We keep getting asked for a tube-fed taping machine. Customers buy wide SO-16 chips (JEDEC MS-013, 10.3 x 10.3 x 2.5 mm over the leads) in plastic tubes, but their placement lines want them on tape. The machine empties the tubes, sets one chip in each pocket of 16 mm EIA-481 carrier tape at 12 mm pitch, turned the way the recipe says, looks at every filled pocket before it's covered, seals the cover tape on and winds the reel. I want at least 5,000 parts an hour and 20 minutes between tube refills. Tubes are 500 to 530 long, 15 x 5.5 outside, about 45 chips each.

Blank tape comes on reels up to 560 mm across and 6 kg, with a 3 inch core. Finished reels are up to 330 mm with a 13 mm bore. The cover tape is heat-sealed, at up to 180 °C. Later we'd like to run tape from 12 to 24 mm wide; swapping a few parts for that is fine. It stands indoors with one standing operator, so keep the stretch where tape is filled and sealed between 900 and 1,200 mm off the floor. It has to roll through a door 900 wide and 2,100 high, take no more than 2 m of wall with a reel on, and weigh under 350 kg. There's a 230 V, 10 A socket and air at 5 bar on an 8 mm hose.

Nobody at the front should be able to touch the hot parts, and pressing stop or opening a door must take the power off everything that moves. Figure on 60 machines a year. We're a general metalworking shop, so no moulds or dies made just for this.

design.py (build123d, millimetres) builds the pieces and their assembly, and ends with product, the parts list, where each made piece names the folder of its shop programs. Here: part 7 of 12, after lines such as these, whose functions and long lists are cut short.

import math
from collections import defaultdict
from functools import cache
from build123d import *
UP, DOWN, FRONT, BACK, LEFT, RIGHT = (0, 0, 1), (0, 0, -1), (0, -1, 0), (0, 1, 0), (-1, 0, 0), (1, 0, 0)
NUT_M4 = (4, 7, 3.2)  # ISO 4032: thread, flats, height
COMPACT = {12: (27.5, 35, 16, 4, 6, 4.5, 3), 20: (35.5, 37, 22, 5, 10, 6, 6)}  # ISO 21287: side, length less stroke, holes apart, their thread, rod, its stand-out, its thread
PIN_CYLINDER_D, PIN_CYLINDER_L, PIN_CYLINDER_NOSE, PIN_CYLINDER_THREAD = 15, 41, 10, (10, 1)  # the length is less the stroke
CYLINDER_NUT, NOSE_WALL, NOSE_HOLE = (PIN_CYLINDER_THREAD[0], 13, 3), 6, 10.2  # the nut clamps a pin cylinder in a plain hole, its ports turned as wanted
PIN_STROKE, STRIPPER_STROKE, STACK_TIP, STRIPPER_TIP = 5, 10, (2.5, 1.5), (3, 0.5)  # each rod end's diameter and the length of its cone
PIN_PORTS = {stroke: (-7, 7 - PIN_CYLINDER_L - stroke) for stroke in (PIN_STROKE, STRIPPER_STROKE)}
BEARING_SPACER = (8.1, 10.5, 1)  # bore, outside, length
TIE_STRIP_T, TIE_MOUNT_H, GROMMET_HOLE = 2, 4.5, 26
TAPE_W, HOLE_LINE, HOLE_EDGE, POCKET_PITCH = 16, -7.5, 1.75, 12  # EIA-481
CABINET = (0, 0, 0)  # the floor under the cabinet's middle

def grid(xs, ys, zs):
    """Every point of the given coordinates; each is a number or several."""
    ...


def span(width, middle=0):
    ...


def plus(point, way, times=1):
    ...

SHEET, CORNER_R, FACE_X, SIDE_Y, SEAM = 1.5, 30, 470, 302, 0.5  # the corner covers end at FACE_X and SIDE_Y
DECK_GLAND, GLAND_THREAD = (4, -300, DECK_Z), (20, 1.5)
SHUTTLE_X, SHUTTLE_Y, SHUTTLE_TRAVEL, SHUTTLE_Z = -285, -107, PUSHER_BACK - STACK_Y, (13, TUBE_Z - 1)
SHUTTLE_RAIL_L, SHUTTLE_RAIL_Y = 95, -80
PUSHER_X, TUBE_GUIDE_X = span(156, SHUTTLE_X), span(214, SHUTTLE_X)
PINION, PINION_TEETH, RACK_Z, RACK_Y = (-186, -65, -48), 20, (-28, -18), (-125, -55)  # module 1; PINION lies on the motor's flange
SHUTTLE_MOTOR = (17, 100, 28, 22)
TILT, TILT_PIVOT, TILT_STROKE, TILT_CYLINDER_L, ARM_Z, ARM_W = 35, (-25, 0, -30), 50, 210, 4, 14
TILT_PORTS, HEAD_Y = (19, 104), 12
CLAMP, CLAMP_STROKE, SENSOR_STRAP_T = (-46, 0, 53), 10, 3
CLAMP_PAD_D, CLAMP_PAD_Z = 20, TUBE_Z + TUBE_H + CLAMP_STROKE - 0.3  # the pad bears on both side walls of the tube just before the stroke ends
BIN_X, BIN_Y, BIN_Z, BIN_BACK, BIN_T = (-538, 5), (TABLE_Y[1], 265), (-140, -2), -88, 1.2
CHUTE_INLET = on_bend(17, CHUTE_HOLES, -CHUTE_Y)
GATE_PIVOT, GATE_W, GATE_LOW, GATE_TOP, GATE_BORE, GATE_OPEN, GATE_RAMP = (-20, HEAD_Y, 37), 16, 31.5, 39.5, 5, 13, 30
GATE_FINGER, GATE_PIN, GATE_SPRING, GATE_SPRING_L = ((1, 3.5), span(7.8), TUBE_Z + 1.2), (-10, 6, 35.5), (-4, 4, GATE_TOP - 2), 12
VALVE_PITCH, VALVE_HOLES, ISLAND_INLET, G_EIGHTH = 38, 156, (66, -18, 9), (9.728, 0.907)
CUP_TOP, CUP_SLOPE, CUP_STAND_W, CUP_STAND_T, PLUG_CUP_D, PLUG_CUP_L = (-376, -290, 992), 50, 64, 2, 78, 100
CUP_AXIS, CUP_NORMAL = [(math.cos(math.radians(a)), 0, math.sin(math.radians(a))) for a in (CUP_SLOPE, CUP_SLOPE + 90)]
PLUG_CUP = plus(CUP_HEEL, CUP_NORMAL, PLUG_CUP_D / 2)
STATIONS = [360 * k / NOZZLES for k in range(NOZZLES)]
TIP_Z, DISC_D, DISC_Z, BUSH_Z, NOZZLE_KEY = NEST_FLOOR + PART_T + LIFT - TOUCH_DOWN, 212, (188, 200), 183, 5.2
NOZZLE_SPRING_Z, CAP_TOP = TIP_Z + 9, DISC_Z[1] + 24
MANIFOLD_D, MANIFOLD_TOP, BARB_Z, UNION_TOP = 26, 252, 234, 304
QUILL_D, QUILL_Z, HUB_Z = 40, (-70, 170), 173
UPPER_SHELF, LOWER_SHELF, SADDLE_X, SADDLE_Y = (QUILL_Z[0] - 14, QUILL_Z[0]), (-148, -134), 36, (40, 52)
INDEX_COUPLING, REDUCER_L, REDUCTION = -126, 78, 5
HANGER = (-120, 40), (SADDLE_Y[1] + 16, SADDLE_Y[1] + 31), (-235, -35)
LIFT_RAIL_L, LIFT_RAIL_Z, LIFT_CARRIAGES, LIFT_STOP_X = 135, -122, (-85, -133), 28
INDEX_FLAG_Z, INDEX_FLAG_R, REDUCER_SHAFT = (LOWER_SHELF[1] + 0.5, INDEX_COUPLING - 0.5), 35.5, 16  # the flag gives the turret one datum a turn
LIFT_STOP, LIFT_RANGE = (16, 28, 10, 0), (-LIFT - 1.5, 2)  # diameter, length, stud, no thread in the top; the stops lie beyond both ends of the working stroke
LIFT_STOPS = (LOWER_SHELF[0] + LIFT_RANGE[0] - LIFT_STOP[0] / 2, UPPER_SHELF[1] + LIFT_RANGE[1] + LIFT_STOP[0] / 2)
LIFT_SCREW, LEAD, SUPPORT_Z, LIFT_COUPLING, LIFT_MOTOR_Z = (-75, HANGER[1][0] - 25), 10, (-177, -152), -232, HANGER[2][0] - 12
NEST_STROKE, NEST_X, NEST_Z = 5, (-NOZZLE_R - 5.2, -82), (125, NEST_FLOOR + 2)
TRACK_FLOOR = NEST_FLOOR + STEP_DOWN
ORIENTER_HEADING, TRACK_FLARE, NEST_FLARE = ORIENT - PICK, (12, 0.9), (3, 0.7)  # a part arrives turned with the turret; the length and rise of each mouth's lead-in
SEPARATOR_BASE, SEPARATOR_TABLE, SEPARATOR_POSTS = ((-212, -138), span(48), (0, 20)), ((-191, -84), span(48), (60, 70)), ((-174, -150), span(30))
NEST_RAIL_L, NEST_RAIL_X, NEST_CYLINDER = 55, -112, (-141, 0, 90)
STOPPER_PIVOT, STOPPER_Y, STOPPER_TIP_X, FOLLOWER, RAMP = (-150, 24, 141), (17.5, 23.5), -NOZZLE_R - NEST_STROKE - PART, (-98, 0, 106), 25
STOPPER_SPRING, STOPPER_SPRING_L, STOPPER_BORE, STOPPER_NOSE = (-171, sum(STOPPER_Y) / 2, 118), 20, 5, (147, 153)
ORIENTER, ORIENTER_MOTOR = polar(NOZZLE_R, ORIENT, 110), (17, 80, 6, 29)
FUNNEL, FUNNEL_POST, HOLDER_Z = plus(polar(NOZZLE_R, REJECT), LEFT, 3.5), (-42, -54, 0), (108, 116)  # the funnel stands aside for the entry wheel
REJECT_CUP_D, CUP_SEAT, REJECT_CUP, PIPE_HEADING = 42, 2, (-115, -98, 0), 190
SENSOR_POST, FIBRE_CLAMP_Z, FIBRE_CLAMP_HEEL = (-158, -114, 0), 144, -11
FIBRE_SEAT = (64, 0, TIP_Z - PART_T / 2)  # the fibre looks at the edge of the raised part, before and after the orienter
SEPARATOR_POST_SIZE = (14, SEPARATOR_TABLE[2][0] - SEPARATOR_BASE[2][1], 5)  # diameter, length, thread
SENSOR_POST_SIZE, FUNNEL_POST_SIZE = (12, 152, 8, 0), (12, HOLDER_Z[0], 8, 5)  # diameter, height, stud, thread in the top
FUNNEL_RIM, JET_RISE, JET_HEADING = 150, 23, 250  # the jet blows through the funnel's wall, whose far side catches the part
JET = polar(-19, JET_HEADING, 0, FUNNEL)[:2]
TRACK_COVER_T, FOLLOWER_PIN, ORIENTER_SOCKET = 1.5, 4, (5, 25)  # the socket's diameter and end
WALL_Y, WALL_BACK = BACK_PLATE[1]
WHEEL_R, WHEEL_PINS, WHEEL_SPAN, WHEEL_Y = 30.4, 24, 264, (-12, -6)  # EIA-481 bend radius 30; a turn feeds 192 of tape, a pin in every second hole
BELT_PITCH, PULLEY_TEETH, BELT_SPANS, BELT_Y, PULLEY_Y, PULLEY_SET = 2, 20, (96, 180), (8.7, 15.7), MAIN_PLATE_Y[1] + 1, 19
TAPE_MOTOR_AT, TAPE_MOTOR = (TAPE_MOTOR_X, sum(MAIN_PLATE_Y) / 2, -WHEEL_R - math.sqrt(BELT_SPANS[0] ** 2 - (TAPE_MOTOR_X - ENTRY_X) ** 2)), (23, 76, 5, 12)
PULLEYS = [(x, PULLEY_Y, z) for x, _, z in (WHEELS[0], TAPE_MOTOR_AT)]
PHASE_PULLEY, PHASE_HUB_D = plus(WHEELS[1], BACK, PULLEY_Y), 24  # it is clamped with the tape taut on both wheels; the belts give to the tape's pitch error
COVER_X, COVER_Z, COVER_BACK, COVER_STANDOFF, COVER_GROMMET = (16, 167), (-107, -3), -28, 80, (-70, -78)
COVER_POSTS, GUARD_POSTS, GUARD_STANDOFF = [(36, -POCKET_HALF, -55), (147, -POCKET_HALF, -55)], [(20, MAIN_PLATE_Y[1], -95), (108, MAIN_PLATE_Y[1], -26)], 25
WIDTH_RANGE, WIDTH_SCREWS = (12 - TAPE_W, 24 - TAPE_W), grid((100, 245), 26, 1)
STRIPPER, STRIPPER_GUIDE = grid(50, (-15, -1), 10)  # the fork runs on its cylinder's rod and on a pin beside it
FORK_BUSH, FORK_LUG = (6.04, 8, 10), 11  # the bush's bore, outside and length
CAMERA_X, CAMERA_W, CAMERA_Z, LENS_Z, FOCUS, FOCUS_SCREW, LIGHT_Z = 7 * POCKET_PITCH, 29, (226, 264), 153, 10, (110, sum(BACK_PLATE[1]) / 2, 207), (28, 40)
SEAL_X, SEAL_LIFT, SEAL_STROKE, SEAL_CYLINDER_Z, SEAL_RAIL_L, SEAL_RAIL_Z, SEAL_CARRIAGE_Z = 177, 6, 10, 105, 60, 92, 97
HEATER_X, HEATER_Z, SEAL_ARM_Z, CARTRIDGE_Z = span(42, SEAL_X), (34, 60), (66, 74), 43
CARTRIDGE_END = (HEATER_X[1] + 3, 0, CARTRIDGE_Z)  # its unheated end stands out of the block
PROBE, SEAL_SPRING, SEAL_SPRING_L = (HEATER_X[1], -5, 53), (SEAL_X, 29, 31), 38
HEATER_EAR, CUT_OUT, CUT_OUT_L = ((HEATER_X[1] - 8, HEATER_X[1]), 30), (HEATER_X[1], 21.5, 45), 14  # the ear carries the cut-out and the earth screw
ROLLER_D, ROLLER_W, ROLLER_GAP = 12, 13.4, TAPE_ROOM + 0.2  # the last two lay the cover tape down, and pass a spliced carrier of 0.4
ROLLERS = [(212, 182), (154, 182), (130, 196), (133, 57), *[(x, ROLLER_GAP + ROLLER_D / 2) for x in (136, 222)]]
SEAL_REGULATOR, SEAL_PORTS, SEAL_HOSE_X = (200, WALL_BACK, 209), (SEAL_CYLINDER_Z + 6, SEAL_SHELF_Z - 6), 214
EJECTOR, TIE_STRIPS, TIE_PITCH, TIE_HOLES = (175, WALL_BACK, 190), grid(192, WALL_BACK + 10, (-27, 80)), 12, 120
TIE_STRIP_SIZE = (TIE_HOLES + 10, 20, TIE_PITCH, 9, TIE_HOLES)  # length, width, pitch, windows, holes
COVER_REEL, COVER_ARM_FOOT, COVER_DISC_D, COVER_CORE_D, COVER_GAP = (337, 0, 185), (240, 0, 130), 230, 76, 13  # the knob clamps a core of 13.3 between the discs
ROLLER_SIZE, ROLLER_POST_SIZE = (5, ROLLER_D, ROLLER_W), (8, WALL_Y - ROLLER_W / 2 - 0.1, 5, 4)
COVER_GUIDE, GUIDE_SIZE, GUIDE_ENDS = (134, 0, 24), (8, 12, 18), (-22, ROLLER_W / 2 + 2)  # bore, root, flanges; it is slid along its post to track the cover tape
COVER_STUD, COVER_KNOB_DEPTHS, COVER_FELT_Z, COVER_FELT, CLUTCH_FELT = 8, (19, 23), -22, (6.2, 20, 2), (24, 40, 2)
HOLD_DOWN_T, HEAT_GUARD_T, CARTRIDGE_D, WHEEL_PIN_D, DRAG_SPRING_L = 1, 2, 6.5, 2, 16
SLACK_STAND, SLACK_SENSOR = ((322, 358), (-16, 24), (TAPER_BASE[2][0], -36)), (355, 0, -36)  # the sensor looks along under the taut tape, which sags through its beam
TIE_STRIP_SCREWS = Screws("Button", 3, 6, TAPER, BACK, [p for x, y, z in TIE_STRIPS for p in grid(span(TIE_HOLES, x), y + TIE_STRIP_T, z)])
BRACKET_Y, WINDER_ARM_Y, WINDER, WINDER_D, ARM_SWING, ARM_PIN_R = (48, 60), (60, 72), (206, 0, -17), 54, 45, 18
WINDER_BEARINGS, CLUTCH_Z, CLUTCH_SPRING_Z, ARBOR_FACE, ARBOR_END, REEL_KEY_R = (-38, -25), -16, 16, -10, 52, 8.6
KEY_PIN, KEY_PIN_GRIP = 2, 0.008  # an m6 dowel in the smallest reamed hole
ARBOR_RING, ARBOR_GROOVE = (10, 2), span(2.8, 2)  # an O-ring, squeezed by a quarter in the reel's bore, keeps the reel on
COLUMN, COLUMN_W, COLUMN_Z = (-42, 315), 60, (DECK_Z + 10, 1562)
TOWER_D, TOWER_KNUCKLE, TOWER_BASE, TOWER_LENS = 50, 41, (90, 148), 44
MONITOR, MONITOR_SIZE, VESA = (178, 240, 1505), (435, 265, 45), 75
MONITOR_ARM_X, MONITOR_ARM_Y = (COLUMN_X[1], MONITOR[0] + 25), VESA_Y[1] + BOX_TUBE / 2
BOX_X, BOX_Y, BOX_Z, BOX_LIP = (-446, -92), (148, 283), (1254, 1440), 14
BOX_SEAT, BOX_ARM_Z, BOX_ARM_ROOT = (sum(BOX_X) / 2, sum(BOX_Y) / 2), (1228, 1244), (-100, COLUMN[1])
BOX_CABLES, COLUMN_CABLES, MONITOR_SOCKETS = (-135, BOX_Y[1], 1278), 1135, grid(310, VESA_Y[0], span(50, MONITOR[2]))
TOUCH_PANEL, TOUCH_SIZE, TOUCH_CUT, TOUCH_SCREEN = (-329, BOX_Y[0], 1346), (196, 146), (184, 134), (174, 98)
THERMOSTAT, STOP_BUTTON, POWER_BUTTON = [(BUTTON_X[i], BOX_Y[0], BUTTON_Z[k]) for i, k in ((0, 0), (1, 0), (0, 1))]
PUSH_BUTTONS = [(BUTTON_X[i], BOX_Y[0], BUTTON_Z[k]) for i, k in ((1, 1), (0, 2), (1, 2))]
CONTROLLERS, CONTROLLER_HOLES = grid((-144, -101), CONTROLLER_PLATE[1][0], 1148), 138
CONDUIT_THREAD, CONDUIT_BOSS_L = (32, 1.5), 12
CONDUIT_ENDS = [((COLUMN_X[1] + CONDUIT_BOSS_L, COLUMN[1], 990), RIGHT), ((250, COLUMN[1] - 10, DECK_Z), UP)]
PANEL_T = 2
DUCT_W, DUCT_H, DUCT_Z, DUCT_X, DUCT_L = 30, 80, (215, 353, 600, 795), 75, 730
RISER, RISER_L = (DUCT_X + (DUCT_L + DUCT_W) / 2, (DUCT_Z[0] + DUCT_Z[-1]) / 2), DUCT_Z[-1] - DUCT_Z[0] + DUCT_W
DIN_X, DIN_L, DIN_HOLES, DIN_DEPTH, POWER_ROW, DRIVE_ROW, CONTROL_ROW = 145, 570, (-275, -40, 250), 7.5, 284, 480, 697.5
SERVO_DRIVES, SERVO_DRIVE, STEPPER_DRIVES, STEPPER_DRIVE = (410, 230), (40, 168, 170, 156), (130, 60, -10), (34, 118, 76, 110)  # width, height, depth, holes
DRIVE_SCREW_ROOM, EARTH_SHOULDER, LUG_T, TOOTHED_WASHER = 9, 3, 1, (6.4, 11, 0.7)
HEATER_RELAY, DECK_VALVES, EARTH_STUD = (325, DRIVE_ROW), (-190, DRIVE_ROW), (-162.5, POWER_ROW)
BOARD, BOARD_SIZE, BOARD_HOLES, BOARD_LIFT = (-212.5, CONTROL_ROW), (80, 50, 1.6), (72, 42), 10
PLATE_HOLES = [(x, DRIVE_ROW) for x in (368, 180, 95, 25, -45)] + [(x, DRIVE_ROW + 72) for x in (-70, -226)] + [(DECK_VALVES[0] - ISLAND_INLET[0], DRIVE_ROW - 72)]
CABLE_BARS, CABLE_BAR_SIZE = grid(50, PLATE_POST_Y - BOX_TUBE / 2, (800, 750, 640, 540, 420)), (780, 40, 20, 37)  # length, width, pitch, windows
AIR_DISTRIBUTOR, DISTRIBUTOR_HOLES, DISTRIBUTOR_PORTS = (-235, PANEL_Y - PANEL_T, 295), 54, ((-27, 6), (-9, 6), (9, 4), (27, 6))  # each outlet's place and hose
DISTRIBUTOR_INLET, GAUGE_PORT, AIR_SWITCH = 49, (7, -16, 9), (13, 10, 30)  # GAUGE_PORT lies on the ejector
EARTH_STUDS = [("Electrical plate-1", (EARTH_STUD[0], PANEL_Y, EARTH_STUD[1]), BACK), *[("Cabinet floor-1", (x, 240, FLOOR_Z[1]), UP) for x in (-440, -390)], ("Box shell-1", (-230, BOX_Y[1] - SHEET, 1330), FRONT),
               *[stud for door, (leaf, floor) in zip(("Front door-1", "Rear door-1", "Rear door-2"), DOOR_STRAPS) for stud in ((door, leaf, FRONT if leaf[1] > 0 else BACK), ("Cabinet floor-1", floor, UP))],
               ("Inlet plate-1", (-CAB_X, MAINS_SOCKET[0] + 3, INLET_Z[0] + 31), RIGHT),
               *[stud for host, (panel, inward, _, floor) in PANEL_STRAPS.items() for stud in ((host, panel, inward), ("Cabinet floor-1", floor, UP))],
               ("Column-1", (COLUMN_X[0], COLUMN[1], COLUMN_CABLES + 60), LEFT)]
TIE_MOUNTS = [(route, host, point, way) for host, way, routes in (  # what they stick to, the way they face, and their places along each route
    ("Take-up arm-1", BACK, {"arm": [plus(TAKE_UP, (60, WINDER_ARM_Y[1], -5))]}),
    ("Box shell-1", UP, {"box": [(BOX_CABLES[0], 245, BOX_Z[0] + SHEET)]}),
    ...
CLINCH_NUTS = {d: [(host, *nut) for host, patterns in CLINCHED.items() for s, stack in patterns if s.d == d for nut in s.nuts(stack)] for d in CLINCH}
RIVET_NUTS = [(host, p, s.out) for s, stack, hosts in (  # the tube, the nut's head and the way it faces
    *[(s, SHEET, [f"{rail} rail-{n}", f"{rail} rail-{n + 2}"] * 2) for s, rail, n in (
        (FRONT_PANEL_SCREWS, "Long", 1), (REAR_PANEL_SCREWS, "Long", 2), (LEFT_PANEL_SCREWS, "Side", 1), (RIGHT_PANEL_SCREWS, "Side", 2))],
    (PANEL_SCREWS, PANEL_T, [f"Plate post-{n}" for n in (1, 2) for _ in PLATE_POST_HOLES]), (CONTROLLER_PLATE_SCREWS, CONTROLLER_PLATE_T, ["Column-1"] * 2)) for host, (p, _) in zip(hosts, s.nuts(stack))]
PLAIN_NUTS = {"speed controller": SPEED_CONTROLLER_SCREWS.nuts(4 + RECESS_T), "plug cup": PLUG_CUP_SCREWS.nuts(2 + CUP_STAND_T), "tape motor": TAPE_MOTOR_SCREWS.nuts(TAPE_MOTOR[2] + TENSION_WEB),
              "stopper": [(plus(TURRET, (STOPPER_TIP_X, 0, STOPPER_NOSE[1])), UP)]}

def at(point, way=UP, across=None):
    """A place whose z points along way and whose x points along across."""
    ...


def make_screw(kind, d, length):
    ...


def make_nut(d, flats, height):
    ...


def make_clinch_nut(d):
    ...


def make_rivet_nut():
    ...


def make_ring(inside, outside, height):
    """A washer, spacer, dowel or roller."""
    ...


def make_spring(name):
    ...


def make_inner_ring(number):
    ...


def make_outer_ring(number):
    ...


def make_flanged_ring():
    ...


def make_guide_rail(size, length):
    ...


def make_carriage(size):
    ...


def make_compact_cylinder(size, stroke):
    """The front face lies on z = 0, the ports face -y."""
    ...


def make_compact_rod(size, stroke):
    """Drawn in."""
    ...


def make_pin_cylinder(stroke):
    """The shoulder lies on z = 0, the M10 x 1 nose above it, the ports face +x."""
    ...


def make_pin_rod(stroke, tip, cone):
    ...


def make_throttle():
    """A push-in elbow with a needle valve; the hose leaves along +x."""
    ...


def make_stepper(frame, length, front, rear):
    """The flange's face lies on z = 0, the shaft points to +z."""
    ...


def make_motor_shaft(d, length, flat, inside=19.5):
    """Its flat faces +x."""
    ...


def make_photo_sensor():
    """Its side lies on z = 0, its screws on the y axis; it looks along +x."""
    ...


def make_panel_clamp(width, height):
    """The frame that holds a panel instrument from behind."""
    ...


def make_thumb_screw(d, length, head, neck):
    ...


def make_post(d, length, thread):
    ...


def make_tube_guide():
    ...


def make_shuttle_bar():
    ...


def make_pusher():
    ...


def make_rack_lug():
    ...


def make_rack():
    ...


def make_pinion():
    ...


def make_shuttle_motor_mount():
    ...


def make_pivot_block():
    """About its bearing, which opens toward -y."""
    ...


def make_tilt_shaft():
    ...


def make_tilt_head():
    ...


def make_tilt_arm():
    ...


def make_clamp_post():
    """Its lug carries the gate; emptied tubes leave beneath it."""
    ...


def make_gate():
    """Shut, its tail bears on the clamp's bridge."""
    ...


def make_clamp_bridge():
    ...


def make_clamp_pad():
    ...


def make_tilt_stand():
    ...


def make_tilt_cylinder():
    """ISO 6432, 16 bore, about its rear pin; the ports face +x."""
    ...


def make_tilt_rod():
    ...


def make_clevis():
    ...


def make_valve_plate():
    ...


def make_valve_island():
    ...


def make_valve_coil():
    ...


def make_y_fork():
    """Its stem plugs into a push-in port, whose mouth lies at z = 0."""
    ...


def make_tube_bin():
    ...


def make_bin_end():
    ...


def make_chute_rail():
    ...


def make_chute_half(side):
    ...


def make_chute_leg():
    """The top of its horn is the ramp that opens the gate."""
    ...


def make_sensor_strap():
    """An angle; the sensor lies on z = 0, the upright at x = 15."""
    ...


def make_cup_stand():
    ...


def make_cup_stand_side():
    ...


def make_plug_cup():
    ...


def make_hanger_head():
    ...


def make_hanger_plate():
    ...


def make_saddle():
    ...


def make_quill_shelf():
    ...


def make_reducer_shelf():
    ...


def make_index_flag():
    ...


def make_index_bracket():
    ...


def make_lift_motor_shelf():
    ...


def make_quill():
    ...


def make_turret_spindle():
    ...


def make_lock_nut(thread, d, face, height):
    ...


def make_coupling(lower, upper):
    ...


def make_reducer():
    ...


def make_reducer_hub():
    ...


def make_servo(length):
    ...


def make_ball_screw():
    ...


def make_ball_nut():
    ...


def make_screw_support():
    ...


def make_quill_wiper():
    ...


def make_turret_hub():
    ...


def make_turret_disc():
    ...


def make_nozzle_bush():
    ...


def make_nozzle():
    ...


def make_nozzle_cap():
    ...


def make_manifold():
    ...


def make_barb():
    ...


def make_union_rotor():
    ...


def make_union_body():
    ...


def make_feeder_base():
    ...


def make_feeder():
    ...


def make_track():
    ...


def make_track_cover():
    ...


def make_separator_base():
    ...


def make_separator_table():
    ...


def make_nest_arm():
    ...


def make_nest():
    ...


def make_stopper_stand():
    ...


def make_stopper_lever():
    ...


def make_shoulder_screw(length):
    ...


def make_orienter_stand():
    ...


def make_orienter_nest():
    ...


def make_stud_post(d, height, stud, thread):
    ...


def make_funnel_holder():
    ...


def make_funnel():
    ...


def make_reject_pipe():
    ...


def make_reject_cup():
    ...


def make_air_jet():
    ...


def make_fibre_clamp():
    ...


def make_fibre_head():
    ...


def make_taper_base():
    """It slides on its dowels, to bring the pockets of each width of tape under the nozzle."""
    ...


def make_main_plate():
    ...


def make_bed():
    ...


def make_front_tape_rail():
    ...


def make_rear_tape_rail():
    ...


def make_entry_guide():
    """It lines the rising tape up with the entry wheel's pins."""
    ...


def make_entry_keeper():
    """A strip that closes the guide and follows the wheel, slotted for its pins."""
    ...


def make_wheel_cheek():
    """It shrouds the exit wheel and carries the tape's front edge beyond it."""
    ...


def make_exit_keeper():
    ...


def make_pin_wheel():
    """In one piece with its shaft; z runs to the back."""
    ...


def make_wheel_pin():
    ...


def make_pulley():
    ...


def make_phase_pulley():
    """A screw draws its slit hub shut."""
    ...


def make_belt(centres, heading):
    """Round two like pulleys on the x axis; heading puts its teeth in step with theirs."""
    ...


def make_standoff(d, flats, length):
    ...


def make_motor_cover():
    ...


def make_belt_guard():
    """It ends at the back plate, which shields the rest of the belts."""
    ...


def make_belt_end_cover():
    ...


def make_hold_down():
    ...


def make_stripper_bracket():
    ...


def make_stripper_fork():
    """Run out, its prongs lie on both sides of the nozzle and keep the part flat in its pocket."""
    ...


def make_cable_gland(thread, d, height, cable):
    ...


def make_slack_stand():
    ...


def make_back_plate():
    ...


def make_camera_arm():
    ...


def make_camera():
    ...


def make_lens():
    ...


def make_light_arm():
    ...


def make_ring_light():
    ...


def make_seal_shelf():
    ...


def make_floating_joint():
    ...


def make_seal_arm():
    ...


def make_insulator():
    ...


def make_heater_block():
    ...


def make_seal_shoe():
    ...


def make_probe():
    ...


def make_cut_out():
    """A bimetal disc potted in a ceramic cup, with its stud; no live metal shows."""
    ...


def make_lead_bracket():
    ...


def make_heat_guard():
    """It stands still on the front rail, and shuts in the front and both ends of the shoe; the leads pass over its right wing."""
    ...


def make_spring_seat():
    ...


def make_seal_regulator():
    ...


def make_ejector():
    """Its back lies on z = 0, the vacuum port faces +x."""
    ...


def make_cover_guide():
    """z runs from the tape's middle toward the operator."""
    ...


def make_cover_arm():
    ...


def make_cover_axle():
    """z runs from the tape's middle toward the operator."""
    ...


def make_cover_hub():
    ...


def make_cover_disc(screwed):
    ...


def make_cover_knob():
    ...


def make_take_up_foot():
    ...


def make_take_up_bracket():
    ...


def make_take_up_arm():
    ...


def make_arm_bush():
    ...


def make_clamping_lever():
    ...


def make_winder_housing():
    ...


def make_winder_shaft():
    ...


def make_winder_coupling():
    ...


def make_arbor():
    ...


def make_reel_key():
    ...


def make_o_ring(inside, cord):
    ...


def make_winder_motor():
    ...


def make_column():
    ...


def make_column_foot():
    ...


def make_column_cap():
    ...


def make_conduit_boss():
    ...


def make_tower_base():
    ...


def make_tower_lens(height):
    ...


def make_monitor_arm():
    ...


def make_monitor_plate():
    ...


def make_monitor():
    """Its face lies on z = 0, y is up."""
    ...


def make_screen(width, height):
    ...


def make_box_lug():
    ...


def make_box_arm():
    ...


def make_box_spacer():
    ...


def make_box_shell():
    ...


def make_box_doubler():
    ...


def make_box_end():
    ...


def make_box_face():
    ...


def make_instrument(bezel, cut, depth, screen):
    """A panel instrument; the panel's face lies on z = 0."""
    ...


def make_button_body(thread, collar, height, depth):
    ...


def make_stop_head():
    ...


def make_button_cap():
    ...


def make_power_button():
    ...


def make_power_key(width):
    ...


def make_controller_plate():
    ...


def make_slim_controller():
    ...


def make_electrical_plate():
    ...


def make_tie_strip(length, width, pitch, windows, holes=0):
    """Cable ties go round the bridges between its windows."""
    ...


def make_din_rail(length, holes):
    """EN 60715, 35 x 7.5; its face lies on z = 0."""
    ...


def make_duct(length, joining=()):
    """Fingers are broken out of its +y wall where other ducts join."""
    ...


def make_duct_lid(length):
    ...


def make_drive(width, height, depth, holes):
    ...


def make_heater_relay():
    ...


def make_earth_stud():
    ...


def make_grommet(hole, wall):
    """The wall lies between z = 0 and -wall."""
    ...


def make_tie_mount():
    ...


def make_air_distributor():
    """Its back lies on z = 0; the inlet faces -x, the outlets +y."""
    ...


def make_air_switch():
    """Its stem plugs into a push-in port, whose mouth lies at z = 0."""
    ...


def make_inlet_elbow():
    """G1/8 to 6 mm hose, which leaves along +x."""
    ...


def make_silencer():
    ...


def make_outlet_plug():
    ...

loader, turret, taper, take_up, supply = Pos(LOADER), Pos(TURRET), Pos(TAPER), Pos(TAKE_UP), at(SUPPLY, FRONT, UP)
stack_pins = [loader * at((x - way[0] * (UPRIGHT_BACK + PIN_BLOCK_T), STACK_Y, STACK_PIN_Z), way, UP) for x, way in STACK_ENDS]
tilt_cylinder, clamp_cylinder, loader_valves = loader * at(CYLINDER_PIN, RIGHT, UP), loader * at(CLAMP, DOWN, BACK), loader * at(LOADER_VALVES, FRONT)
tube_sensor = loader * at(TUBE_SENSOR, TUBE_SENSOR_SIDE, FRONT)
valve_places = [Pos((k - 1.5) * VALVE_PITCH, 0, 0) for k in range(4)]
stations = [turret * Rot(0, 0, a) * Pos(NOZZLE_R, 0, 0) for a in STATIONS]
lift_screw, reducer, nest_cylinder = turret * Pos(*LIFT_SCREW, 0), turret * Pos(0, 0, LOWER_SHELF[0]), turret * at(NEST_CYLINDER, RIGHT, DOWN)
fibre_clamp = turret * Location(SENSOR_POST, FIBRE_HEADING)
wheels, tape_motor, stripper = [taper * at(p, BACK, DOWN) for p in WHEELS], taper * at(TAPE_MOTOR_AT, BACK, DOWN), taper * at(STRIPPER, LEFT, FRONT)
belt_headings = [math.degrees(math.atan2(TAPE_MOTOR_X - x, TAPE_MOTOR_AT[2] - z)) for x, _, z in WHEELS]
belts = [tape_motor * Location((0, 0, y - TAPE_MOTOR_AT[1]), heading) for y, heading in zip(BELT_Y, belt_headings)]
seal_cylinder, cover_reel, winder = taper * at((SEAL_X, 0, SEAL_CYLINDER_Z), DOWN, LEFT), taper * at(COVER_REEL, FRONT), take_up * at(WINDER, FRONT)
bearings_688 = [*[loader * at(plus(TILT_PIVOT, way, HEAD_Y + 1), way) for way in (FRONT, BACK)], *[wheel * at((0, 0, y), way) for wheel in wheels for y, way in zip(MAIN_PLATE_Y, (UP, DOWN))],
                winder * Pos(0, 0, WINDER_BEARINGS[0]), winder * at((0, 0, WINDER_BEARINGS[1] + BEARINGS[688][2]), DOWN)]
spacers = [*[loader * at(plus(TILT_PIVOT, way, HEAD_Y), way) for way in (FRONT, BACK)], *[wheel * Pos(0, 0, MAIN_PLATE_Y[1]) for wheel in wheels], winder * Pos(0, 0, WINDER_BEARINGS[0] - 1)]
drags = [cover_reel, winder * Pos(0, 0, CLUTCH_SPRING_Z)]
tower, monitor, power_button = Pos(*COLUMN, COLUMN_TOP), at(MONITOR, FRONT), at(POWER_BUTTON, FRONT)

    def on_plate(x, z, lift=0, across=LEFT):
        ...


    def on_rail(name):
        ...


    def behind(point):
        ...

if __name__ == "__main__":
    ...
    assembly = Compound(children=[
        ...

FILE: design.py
        *[place * Pos(0, 0, NOSE_WALL) * make_nut(*CYLINDER_NUT) for place in (*stack_pins, stripper)],  # Cylinder nut
        *[place * at((PIN_CYLINDER_D / 2, 0, z), RIGHT, way) * make_throttle() for place, way in zip(stack_pins, (BACK, FRONT)) for z in PIN_PORTS[PIN_STROKE]],  # Throttle
        *[loader * Pos(x, 0, 0) * make_tube_guide() for x in TUBE_GUIDE_X],  # Tube guide
        loader * at((SHUTTLE_X, SHUTTLE_RAIL_Y, 0), UP, BACK) * make_guide_rail(12, SHUTTLE_RAIL_L),  # Shuttle rail-1
        loader * at((SHUTTLE_X, SHUTTLE_Y, 0), UP, BACK) * make_carriage(12),  # Shuttle carriage-1
        loader * make_shuttle_bar(),  # Shuttle bar-1
        *[loader * Pos(x, 0, 0) * make_pusher() for x in PUSHER_X],  # Pusher
        loader * make_rack_lug(),  # Rack lug-1
        loader * make_rack(),  # Rack-1
        loader * Pos(PINION) * make_pinion(),  # Pinion-1
        loader * make_shuttle_motor_mount(),  # Shuttle motor mount-1
        loader * Pos(PINION) * make_stepper(*SHUTTLE_MOTOR),  # Shuttle motor-1
        loader * Pos(PINION) * make_motor_shaft(5, 24, 15),  # Shuttle motor shaft-1
        *[loader * at(plus(TILT_PIVOT, way, HEAD_Y + 1), UP, (way[1], 0, 0)) * make_pivot_block() for way in (FRONT, BACK)],  # Pivot block
        loader * at(TILT_PIVOT, BACK, LEFT) * make_tilt_shaft(),  # Tilt shaft-1
        loader * make_tilt_head(),  # Tilt head-1
        loader * make_tilt_arm(),  # Tilt arm-1
        loader * make_clamp_post(),  # Clamp post-1
        loader * make_gate(),  # Gate-1
        loader * at(GATE_PIN, FRONT) * make_ring(0, FOLLOWER_PIN, 24),  # Follower pin-2
        loader * at(GATE_PIVOT, FRONT) * make_shoulder_screw(GATE_W),  # Gate pivot-1
        loader * Pos(GATE_SPRING) * make_spring("Gate"),  # Gate spring-1
        loader * make_clamp_bridge(),  # Clamp bridge-1
        clamp_cylinder * make_compact_cylinder(12, CLAMP_STROKE),  # Clamp cylinder-1
        clamp_cylinder * make_compact_rod(12, CLAMP_STROKE),  # Clamp cylinder rod-1
        *[loader * at(plus(CLAMP, (-COMPACT[12][0] / 2, 0, z)), LEFT, BACK) * make_throttle() for z in (6, 39)],  # Throttle
        loader * Pos(CLAMP[0], 0, CLAMP_PAD_Z) * make_clamp_pad(),  # Clamp pad-1
        loader * make_tilt_stand(),  # Tilt stand-1
        tilt_cylinder * make_tilt_cylinder(),  # Tilt cylinder-1
        tilt_cylinder * make_tilt_rod(),  # Tilt cylinder rod-1
        *[tilt_cylinder * at((10, 0, z), RIGHT, DOWN) * make_throttle() for z in TILT_PORTS],  # Throttle
        tilt_cylinder * Pos(0, 0, TILT_CYLINDER_L) * make_clevis(),  # Clevis-1
        loader * make_valve_plate(),  # Valve plate-1
        loader_valves * make_valve_island(),  # Valve island-1
        *[loader_valves * place * make_valve_coil() for place in valve_places],  # Valve coil
        *[loader_valves * valve_places[0] * Pos(0, y, 57) * make_y_fork() for y in (-14, 4)],  # Y fork
        loader * make_tube_bin(),  # Tube bin-1

        *[loader * Pos(x, 0, 0) * make_bin_end() for x in (BIN_X[0] - BIN_T, BIN_X[1])],  # Bin end
        loader * make_chute_half(-1),  # Front chute half-1
        loader * make_chute_half(1),  # Rear chute half-1
        loader * make_chute_rail(),  # Chute rail-1
        loader * at(CHUTE_INLET, FRONT, LEFT) * make_throttle(),  # Jet throttle-1
        loader * make_chute_leg(),  # Chute leg-1
        tube_sensor * make_sensor_strap(),  # Sensor strap-1
        tube_sensor * make_photo_sensor(),
        Pos(CABINET) * make_cup_stand(),  # Cup stand-1
        *[Pos(0, y - 1, 0) * make_cup_stand_side() for y in span(CUP_STAND_W + 2, CUP_TOP[1])],  # Cup stand side
        at(PLUG_CUP, CUP_AXIS) * make_plug_cup(),  # Plug cup-1

        turret * make_hanger_head(),  # Hanger head-1
        turret * make_hanger_plate(),  # Hanger plate-1
        turret * at((0, HANGER[1][0], LIFT_RAIL_Z), FRONT, UP) * make_guide_rail(15, LIFT_RAIL_L),  # Lift rail-1
        *[turret * at((0, HANGER[1][0], z), FRONT, UP) * make_carriage(15) for z in LIFT_CARRIAGES],  # Lift carriage
        *[turret * at((LIFT_STOP_X, HANGER[1][0], z), FRONT) * make_stud_post(*LIFT_STOP) for z in LIFT_STOPS],  # Lift stop
        turret * make_saddle(),  # Saddle-1
        turret * make_quill_shelf(),  # Quill shelf-1
        turret * make_reducer_shelf(),  # Reducer shelf-1
        turret * make_quill(),  # Quill-1
        *[turret * Pos(0, 0, z) * make_outer_ring(6804) for z in (QUILL_Z[0], QUILL_Z[1] - 7)],  # Bearing 6804 outer ring
        *[turret * Pos(0, 0, z) * make_inner_ring(6804) for z in (QUILL_Z[0], QUILL_Z[1] - 7)],  # Bearing 6804 inner ring
        turret * make_turret_spindle(),  # Turret spindle-1
        turret * at((0, 0, QUILL_Z[0]), DOWN) * make_lock_nut(20, 32, 23.5, 10),  # Spindle nut-1
        turret * Pos(0, 0, INDEX_COUPLING) * make_coupling(16, 16),  # Index coupling-1
        turret * make_index_flag(),  # Index flag-1
        turret * make_index_bracket(),  # Index bracket-1
        reducer * make_reducer(),  # Reducer housing-1
        reducer * Pos(0, 0, -24.5) * make_ring(0, REDUCER_SHAFT, 61.5),  # Reducer shaft-1
        reducer * Pos(0, 0, 5 - REDUCER_L) * make_reducer_hub(),  # Reducer hub-1
        reducer * at((0, 0, -REDUCER_L), UP, FRONT) * make_servo(80),  # Index servo-1
        reducer * Pos(0, 0, -REDUCER_L - 19.5) * make_ring(0, 14, 49.5),  # Index servo shaft-1
        lift_screw * make_ball_screw(),  # Ball screw-1
        lift_screw * Pos(0, 0, UPPER_SHELF[1]) * make_ball_nut(),  # Ball nut-1
        turret * make_screw_support(),  # Screw support-1
        lift_screw * Pos(0, 0, SUPPORT_Z[0]) * make_ring(12, 19, 25),  # Screw support sleeve-1
        lift_screw * at((0, 0, SUPPORT_Z[0]), DOWN) * make_lock_nut(12, 22, 18, 8),  # Screw lock nut-1
        lift_screw * Pos(0, 0, LIFT_COUPLING) * make_coupling(14, 10),  # Lift coupling-1
        turret * make_lift_motor_shelf(),  # Lift motor shelf-1
        lift_screw * at((0, 0, LIFT_MOTOR_Z)) * make_servo(136),  # Lift servo-1
        lift_screw * Pos(0, 0, LIFT_MOTOR_Z - 19.5) * make_ring(0, 14, 49.5),  # Lift servo shaft-1
        turret * make_quill_wiper(),  # Quill wiper-1
        turret * make_turret_hub(),  # Turret hub-1
        turret * make_turret_disc(),  # Turret disc-1
        *[place * make_nozzle_bush() for place in stations],  # Nozzle bush
        *[place * make_nozzle() for place in stations],  # Nozzle
        *[place * Pos(0, 0, NOZZLE_SPRING_Z) * make_spring("Nozzle") for place in stations],  # Nozzle spring
        *[place * make_nozzle_cap() for place in stations],  # Nozzle cap
        *[place * Pos(-NOZZLE_KEY, 0, DISC_Z[1] - 6) * make_ring(0, KEY_PIN + KEY_PIN_GRIP, 16) for place in stations],  # Key pin
        turret * make_manifold(),  # Manifold-1
        *[turret * Rot(0, 0, a) * at((MANIFOLD_D / 2, 0, BARB_Z), RIGHT) * make_barb() for a in STATIONS],  # Barb
        turret * Pos(0, 0, MANIFOLD_TOP) * make_union_rotor(),  # Union rotor-1
        turret * Pos(0, 0, MANIFOLD_TOP) * make_union_body(),  # Union body-1

        turret * make_feeder_base(),  # Feeder base-1
        turret * make_feeder(),  # Feeder-1
        turret * make_track(),  # Track-1
        turret * make_track_cover(),  # Track cover-1
        turret * make_separator_base(),  # Separator base-1
        *[turret * Pos(p) * make_post(*SEPARATOR_POST_SIZE) for p in grid(*SEPARATOR_POSTS, SEPARATOR_BASE[2][1])],  # Separator post
        turret * make_separator_table(),  # Separator table-1
        turret * Pos(NEST_RAIL_X, 0, SEPARATOR_TABLE[2][1]) * make_guide_rail(9, NEST_RAIL_L),  # Nest rail-1
        turret * Pos(NEST_RAIL_X, 0, SEPARATOR_TABLE[2][1]) * make_carriage(9),  # Nest carriage-1
        nest_cylinder * make_compact_cylinder(12, NEST_STROKE),  # Nest cylinder-1
        nest_cylinder * Pos(0, 0, NEST_STROKE) * make_compact_rod(12, NEST_STROKE),  # Nest cylinder rod-1
        *[turret * at(plus(NEST_CYLINDER, (x, -COMPACT[12][0] / 2, 0)), FRONT, UP) * make_throttle() for x in (-6, -34)],  # Throttle
        turret * make_nest_arm(),  # Nest arm-1
        turret * make_nest(),  # Nest-1
        turret * at(FOLLOWER, BACK) * make_ring(0, FOLLOWER_PIN, 24),  # Follower pin-1
        turret * make_stopper_stand(),  # Stopper stand-1
        turret * make_stopper_lever(),  # Stopper lever-1
        turret * at(STOPPER_PIVOT, FRONT) * make_shoulder_screw(6.7),  # Stopper pivot-1
        turret * Pos(STOPPER_TIP_X, 0, TRACK_FLOOR + 21) * make_screw("Set", 4, 20),  # Stopper tip-1
        turret * Pos(STOPPER_SPRING) * make_spring("Stopper"),  # Stopper spring-1
        turret * make_orienter_stand(),  # Orienter stand-1
        turret * Pos(ORIENTER) * make_stepper(*ORIENTER_MOTOR),  # Orienter motor-1
        turret * Location(ORIENTER, ORIENTER_HEADING) * make_motor_shaft(5, 24, 15),  # Orienter motor shaft-1
        turret * Location(ORIENTER, ORIENTER_HEADING) * make_orienter_nest(),  # Orienter nest-1
        turret * Pos(FUNNEL_POST) * make_stud_post(*FUNNEL_POST_SIZE),  # Funnel post-1
        turret * make_funnel_holder(),  # Funnel holder-1
        turret * Location(FUNNEL, JET_HEADING) * make_funnel(),  # Funnel-1
        turret * Location(FUNNEL, PIPE_HEADING) * make_reject_pipe(),  # Reject pipe-1
        turret * Pos(plus(REJECT_CUP, DOWN, CUP_SEAT)) * make_reject_cup(),  # Reject cup-1
        turret * Location((*JET, HOLDER_Z[1]), JET_HEADING) * make_air_jet(),  # Air jet-1
        turret * Pos(SENSOR_POST) * make_stud_post(*SENSOR_POST_SIZE),  # Sensor post-1
        fibre_clamp * make_fibre_clamp(),  # Fibre clamp-1
        fibre_clamp * at(FIBRE_SEAT, RIGHT) * make_fibre_head(),  # Fibre head-1

        taper * make_taper_base(),  # Taper base-1
        taper * make_main_plate(),  # Main plate-1
        taper * make_bed(),  # Bed-1
        taper * make_front_tape_rail(),  # Front tape rail-1
        taper * make_rear_tape_rail(),  # Rear tape rail-1
        taper * make_entry_guide(),  # Entry guide-1
        taper * make_entry_keeper(),  # Entry keeper-1
        taper * make_wheel_cheek(),  # Wheel cheek-1
        taper * make_exit_keeper(),  # Exit keeper-1
        *[taper * Pos(p) * make_thumb_screw(4, 14, 12, 3) for p in WIDTH_SCREWS],  # Width screw
        *[place * make_flanged_ring() for place in bearings_688],  # Bearing 688 outer ring
        *[place * make_inner_ring(688) for place in bearings_688],  # Bearing 688 inner ring
        *[place * make_ring(*BEARING_SPACER) for place in spacers],  # Bearing spacer
        *[wheel * make_pin_wheel() for wheel in wheels],  # Pin wheel
        *[wheel * Rot(0, 0, 360 * k / WHEEL_PINS) * at((WHEEL_R, 0, HOLE_LINE), RIGHT) * make_wheel_pin() for wheel in wheels for k in range(WHEEL_PINS)],  # Wheel pin
        tape_motor * make_stepper(*TAPE_MOTOR),  # Tape motor-1
        tape_motor * make_motor_shaft(8, 30, 20),  # Tape motor shaft-1
        *[taper * at(p, BACK, DOWN) * make_pulley() for p in PULLEYS],  # Pulley
        taper * at(PHASE_PULLEY, BACK, DOWN) * make_phase_pulley(),  # Phase pulley-1
        belts[0] * make_belt(BELT_SPANS[0], belt_headings[0]),  # Entry belt-1
        belts[1] * make_belt(BELT_SPANS[1], belt_headings[1]),  # Exit belt-1
        *[taper * at(p, FRONT) * make_standoff(4, 8, COVER_STANDOFF) for p in COVER_POSTS],  # Cover standoff
        *[taper * at(p, BACK) * make_standoff(4, 7, GUARD_STANDOFF) for p in GUARD_POSTS],  # Guard standoff
        taper * make_motor_cover(),  # Motor cover-1
        taper * make_belt_guard(),  # Belt guard-1
        taper * make_belt_end_cover(),  # Belt end cover-1
        taper * make_hold_down(),  # Hold-down-1
        taper * make_stripper_bracket(),  # Stripper bracket-1
        stripper * make_pin_cylinder(STRIPPER_STROKE),  # Stripper cylinder-1
        stripper * make_pin_rod(STRIPPER_STROKE, *STRIPPER_TIP),  # Stripper cylinder rod-1
        *[stripper * at((PIN_CYLINDER_D / 2, 0, z), RIGHT, BACK) * make_throttle() for z in PIN_PORTS[STRIPPER_STROKE]],  # Throttle
        taper * make_stripper_fork(),  # Stripper fork-1
        taper * at(plus(STRIPPER_GUIDE, LEFT, NOSE_WALL + 1), LEFT) * make_ring(*FORK_BUSH),  # Fork bush-1
        Pos(DECK_GLAND) * make_cable_gland(20, 24, 36, 6),  # Deck gland-1
        taper * make_slack_stand(),  # Slack stand-1
        taper * Pos(SLACK_SENSOR) * make_photo_sensor(),

        taper * make_back_plate(),  # Back plate-1
        taper * make_camera_arm(),  # Camera arm-1
        taper * at(FOCUS_SCREW, LEFT) * make_thumb_screw(6, 22, 18, 26),  # Focus screw-1
        taper * make_camera(),  # Camera-1
        taper * Pos(CAMERA_X, 0, LENS_Z) * make_lens(),  # Lens-1
        taper * make_light_arm(),  # Light arm-1
        taper * Pos(CAMERA_X, 0, 0) * make_ring_light(),  # Ring light-1
        taper * make_seal_shelf(),  # Seal shelf-1
        seal_cylinder * make_compact_cylinder(20, SEAL_STROKE),  # Seal cylinder-1
        seal_cylinder * make_compact_rod(20, SEAL_STROKE),  # Seal cylinder rod-1
        *[taper * at((SEAL_X, -COMPACT[20][0] / 2, z), FRONT) * make_throttle() for z in SEAL_PORTS],  # Throttle
        taper * Pos(SEAL_X, 0, SEAL_ARM_Z[1]) * make_floating_joint(),  # Floating joint-1
        taper * at((SEAL_X, WALL_Y, SEAL_RAIL_Z), FRONT, UP) * make_guide_rail(12, SEAL_RAIL_L),  # Seal rail-1
        taper * at((SEAL_X, WALL_Y, SEAL_CARRIAGE_Z), FRONT, UP) * make_carriage(12),  # Seal carriage-1
        taper * make_seal_arm(),  # Seal arm-1
        taper * make_insulator(),  # Insulator-1
        taper * make_heater_block(),  # Heater block-1
        taper * at(CARTRIDGE_END, LEFT) * make_ring(0, CARTRIDGE_D - 0.02, 40),  # Cartridge heater-1
        taper * at(PROBE, RIGHT) * make_probe(),  # Temperature probe-1
        taper * at(CUT_OUT, RIGHT) * make_cut_out(),  # Heater cut-out-1
        taper * make_lead_bracket(),  # Lead bracket-1
        taper * make_seal_shoe(),  # Seal shoe-1
        taper * make_heat_guard(),  # Heat guard-1
        taper * make_spring_seat(),  # Spring seat-1
        taper * Pos(SEAL_SPRING) * make_spring("Seal"),  # Seal spring-1
        taper * at(SEAL_REGULATOR, FRONT) * make_seal_regulator(),  # Seal regulator-1
        taper * at(plus(SEAL_REGULATOR, FRONT, 12), FRONT) * make_nut(20, 24, 4),  # Panel nut-2
        taper * at(EJECTOR, BACK, UP) * make_ejector(),  # Ejector-1
        *[taper * at((x, WALL_BACK, z), BACK) * make_standoff(3, 5.5, BOARD_LIFT) for x, _, z in TIE_STRIP_SCREWS.seats],  # Short standoff
        *[taper * at(p, BACK) * make_tie_strip(*TIE_STRIP_SIZE) for p in TIE_STRIPS],  # Tie strip
        *[taper * at((x, WALL_Y, z), FRONT) * make_stud_post(*ROLLER_POST_SIZE) for x, z in (*ROLLERS, COVER_GUIDE[::2])],  # Roller post
        *[taper * at((x, ROLLER_W / 2, z), FRONT) * make_ring(*ROLLER_SIZE) for x, z in ROLLERS],  # Roller
        *[taper * at((x, ROLLER_W / 2 + 0.1, z), FRONT) * make_shoulder_screw(ROLLER_W + 0.2) for x, z in ROLLERS],  # Roller pin
        taper * at(COVER_GUIDE, FRONT) * make_cover_guide(),  # Cover guide-1
        taper * make_cover_arm(),  # Cover arm-1
        cover_reel * make_cover_axle(),  # Cover axle-1
        cover_reel * Pos(0, 0, COVER_FELT_Z) * make_ring(*COVER_FELT),  # Cover felt-1
        cover_reel * make_cover_hub(),  # Cover hub-1
        cover_reel * Pos(0, 0, -COVER_GAP / 2 - 2) * make_cover_disc(True),  # Rear cover disc-1
        cover_reel * Pos(0, 0, COVER_GAP / 2) * make_cover_disc(False),  # Front cover disc-1
        cover_reel * Pos(0, 0, COVER_GAP / 2 + 2) * make_cover_knob(),  # Cover knob-1
        *[place * make_spring("Drag") for place in drags],  # Drag spring
        *[place * Pos(0, 0, DRAG_SPRING_L) * make_ring(3.2, 9, 0.8) for place in drags],  # Drag washer

        take_up * make_take_up_foot(),  # Take-up foot-1
        take_up * make_take_up_bracket(),  # Take-up bracket-1
        take_up * make_take_up_arm(),  # Take-up arm-1
        take_up * at((0, WINDER_ARM_Y[0] + 3, 0), FRONT) * make_arm_bush(),  # Arm bush-1
        take_up * at((0, BRACKET_Y[0], 0), FRONT) * Rot(0, 0, -8) * make_clamping_lever(),  # Clamping lever-1
        winder * make_winder_housing(),  # Winder housing-1
        winder * make_winder_shaft(),  # Winder shaft-1
        winder * Pos(0, 0, WINDER_BEARINGS[0] - 23) * make_winder_coupling(),  # Winder coupling-1
        winder * Pos(0, 0, -WINDER_ARM_Y[1]) * make_winder_motor(),  # Winder motor-1
        winder * Pos(0, 0, -WINDER_ARM_Y[1]) * make_motor_shaft(6, 21, 12),  # Winder motor shaft-1
        winder * Pos(0, 0, CLUTCH_Z) * make_ring(*CLUTCH_FELT),  # Clutch felt-1
        winder * make_arbor(),  # Arbor-1
        winder * Pos(0, 0, sum(ARBOR_GROOVE) / 2) * make_o_ring(*ARBOR_RING),  # Arbor O-ring-1
        winder * Pos(REEL_KEY_R, 0, ARBOR_FACE) * make_reel_key(),  # Reel key-1

        Pos(*COLUMN, 0) * make_column(),  # Column-1
        Pos(CABINET) * make_column_foot(),  # Column foot-1
        Pos(CABINET) * make_column_cap(),  # Column cap-1
        at(CONDUIT_ENDS[0][0], LEFT) * make_conduit_boss(),  # Conduit boss-1
        *[at(p, way) * make_cable_gland(CONDUIT_THREAD[0], 38, 24, 27) for p, way in CONDUIT_ENDS],  # Conduit gland
        tower * make_tower_base(),  # Tower base-1
        tower * Pos(0, 0, TOWER_BASE[1]) * make_tower_lens(TOWER_LENS),  # Green lamp-1
        tower * Pos(0, 0, TOWER_BASE[1] + TOWER_LENS) * make_tower_lens(TOWER_LENS),  # Amber lamp-1
        tower * Pos(0, 0, TOWER_BASE[1] + 2 * TOWER_LENS) * make_tower_lens(TOWER_LENS),  # Red lamp-1
        tower * Pos(0, 0, TOWER_BASE[1] + 3 * TOWER_LENS) * make_tower_lens(4),  # Tower cap-1
        Pos(0, MONITOR_ARM_Y, MONITOR[2]) * make_monitor_arm(),  # Monitor arm-1
        Pos(CABINET) * make_monitor_plate(),  # Monitor plate-1
        monitor * make_monitor(),  # Monitor-1
        monitor * Pos(0, 3, -3) * make_screen(MONITOR_SIZE[0] - 20, MONITOR_SIZE[1] - 26),  # Monitor screen-1
        Pos(CABINET) * make_box_lug(),  # Box lug-1
        Pos(CABINET) * make_box_arm(),  # Box arm-1
        Pos(*BOX_SEAT, 0) * make_box_spacer(),  # Box spacer-1
        Pos(CABINET) * make_box_shell(),  # Box shell-1
        Pos(*BOX_SEAT, BOX_Z[0] + SHEET) * make_box_doubler(),  # Box doubler-1
        *[Pos(x, 0, 0) * make_box_end() for x in (BOX_X[0], BOX_X[1] - SHEET)],  # Box end
        Pos(CABINET) * make_box_face(),  # Box face-1
        *[at(p, way) * make_clinch_nut(3) for _, p, way in CLINCH_NUTS[3]],  # Clinch nut M3
        *[at(p, way) * make_clinch_nut(4) for _, p, way in CLINCH_NUTS[4]],  # Clinch nut M4
        *[at(p, way) * make_rivet_nut() for _, p, way in RIVET_NUTS],  # Rivet nut
        *[at(p, way, UP if place == "tape motor" else None) * make_nut(*NUT_M4) for place, nuts in PLAIN_NUTS.items() for p, way in nuts],  # Nut M4
        at(TOUCH_PANEL, FRONT) * make_instrument(TOUCH_SIZE, TOUCH_CUT, 34, TOUCH_SCREEN),  # Touch panel-1
        at(plus(TOUCH_PANEL, FRONT, 4), FRONT) * make_screen(*TOUCH_SCREEN),  # Touch screen-1
        at(plus(TOUCH_PANEL, BACK, SHEET), FRONT) * make_panel_clamp(*TOUCH_CUT),  # Touch panel clamp-1
        at(THERMOSTAT, FRONT) * make_instrument((48, 48), (45, 45), 80, (34, 30)),  # Temperature controller-1
        at(plus(THERMOSTAT, FRONT, 4), FRONT) * make_screen(34, 30),  # Temperature display-1
        at(plus(THERMOSTAT, BACK, SHEET), FRONT) * make_panel_clamp(45, 45),  # Temperature controller clamp-1
        at(STOP_BUTTON, FRONT) * make_button_body(22, 30, 14, 55),  # Stop button-1
        at(STOP_BUTTON, FRONT) * make_stop_head(),  # Stop button head-1
        power_button * make_power_button(),  # Power button-1
        power_button * Pos(-16, 0, 0) * make_power_key(19),  # On key-1
        power_button * make_power_key(12),  # Power lamp-1
        power_button * Pos(16, 0, 0) * make_power_key(19),  # Off key-1
        *[behind(p) * make_nut(22, 27, 4) for p in (STOP_BUTTON, POWER_BUTTON)],  # Large button nut
        *[at(p, FRONT) * make_button_body(19, 22, 2, 30) for p in PUSH_BUTTONS],  # Push button
        *[at(p, FRONT) * make_button_cap() for p in PUSH_BUTTONS],  # Push button cap
        *[behind(p) * make_nut(19, 22, 3) for p in PUSH_BUTTONS],  # Small button nut
        Pos(CABINET) * make_controller_plate(),  # Controller plate-1
        at(CONTROLLERS[0], FRONT) * make_slim_controller(),  # Feeder controller-1
        at(CONTROLLERS[1], FRONT) * make_slim_controller(),  # Light controller-1

        Pos(CABINET) * make_electrical_plate(),  # Electrical plate-1
        *[at(p, FRONT) * make_tie_strip(*CABLE_BAR_SIZE) for p in CABLE_BARS],  # Cable bar
        *[on_plate(DIN_X, z, DIN_DEPTH) * make_din_rail(DIN_L, DIN_HOLES) for z in (POWER_ROW, CONTROL_ROW)],  # Mounting rail
        *[on_plate(DUCT_X, z) * make_duct(DUCT_L) for z in DUCT_Z],  # Duct

        *[on_plate(DUCT_X, z, DUCT_H) * make_duct_lid(DUCT_L) for z in DUCT_Z],  # Duct lid
        on_plate(*RISER, 0, DOWN) * make_duct(RISER_L, tuple(RISER[1] - z for z in DUCT_Z)),  # Riser duct-1
        on_plate(*RISER, DUCT_H, UP) * make_duct_lid(RISER_L),  # Riser lid-1
        *on_rail("Branch breaker"),  # Branch breaker
        *on_rail("Contactor"),  # Contactor
        *on_rail("Terminal"),  # Terminal
        *on_rail("Earth terminal"),  # Earth terminal
        *on_rail("Field terminal"),  # Field terminal
        *on_rail("Drive fuse"),  # Drive fuse
        *on_rail("Control fuse"),  # Control fuse
        *on_rail("Fibre amplifier"),  # Fibre amplifier
        *on_rail("End stop"),  # End stop
        *on_rail("Power supply"),  # Power supply
        *on_rail("Controller"),  # Controller
        *on_rail("Controller extension"),  # Controller extension
        *on_rail("Safety relay"),  # Safety relay
        *on_rail("Interface relay"),  # Interface relay
        *[on_plate(x, DRIVE_ROW) * make_drive(*SERVO_DRIVE) for x in SERVO_DRIVES],  # Servo drive
        *[on_plate(x, DRIVE_ROW) * make_drive(*STEPPER_DRIVE) for x in STEPPER_DRIVES],  # Stepper drive
        on_plate(*HEATER_RELAY) * make_heater_relay(),  # Heater relay-1
        on_plate(*DECK_VALVES) * make_valve_island(),  # Valve island-2
        *[on_plate(*DECK_VALVES) * place * make_valve_coil() for place in valve_places],  # Valve coil
        on_plate(*DECK_VALVES) * valve_places[1] * Pos(0, 4, 57) * make_outlet_plug(),  # Outlet plug-1
        loader_valves * valve_places[3] * Pos(0, 4, 57) * make_outlet_plug(),  # Outlet plug-2
        loader_valves * at(ISLAND_INLET, FRONT) * make_inlet_elbow(),  # Inlet elbow-1
        on_plate(*DECK_VALVES) * at(ISLAND_INLET, FRONT, UP) * make_inlet_elbow(),  # Inlet elbow-2
        *[island * at(plus(ISLAND_INLET, LEFT, 2 * ISLAND_INLET[0]), FRONT) * make_silencer() for island in (loader_valves, on_plate(*DECK_VALVES))],  # Silencer
        at(AIR_DISTRIBUTOR, FRONT) * make_air_distributor(),  # Air distributor-1
        at(plus(AIR_DISTRIBUTOR, (DISTRIBUTOR_PORTS[3][0], -8, 20))) * make_air_switch(),  # Pressure switch-1
        taper * at(EJECTOR, BACK, UP) * at(GAUGE_PORT, FRONT, LEFT) * make_air_switch(),  # Pressure switch-2
        *[at(p, way) * make_earth_stud() for _, p, way in EARTH_STUDS],  # Earth stud
        *[at(plus(p, way, EARTH_SHOULDER + LUG_T), way) * make_ring(*TOOTHED_WASHER) for _, p, way in EARTH_STUDS],  # Earth washer
        *[at(plus(p, way, EARTH_SHOULDER + LUG_T + TOOTHED_WASHER[2]), way) * make_nut(6, 10, 5.2) for _, p, way in EARTH_STUDS],  # Earth nut
        *[at(p, way) * make_tie_mount() for _, _, p, way in TIE_MOUNTS],  # Tie mount
        *[on_plate(x, z) * make_grommet(GROMMET_HOLE, PANEL_T) for x, z in PLATE_HOLES],  # Plate grommet
        at(BOX_CABLES, BACK) * make_grommet(GROMMET_HOLE, PANEL_T),  # Plate grommet-9
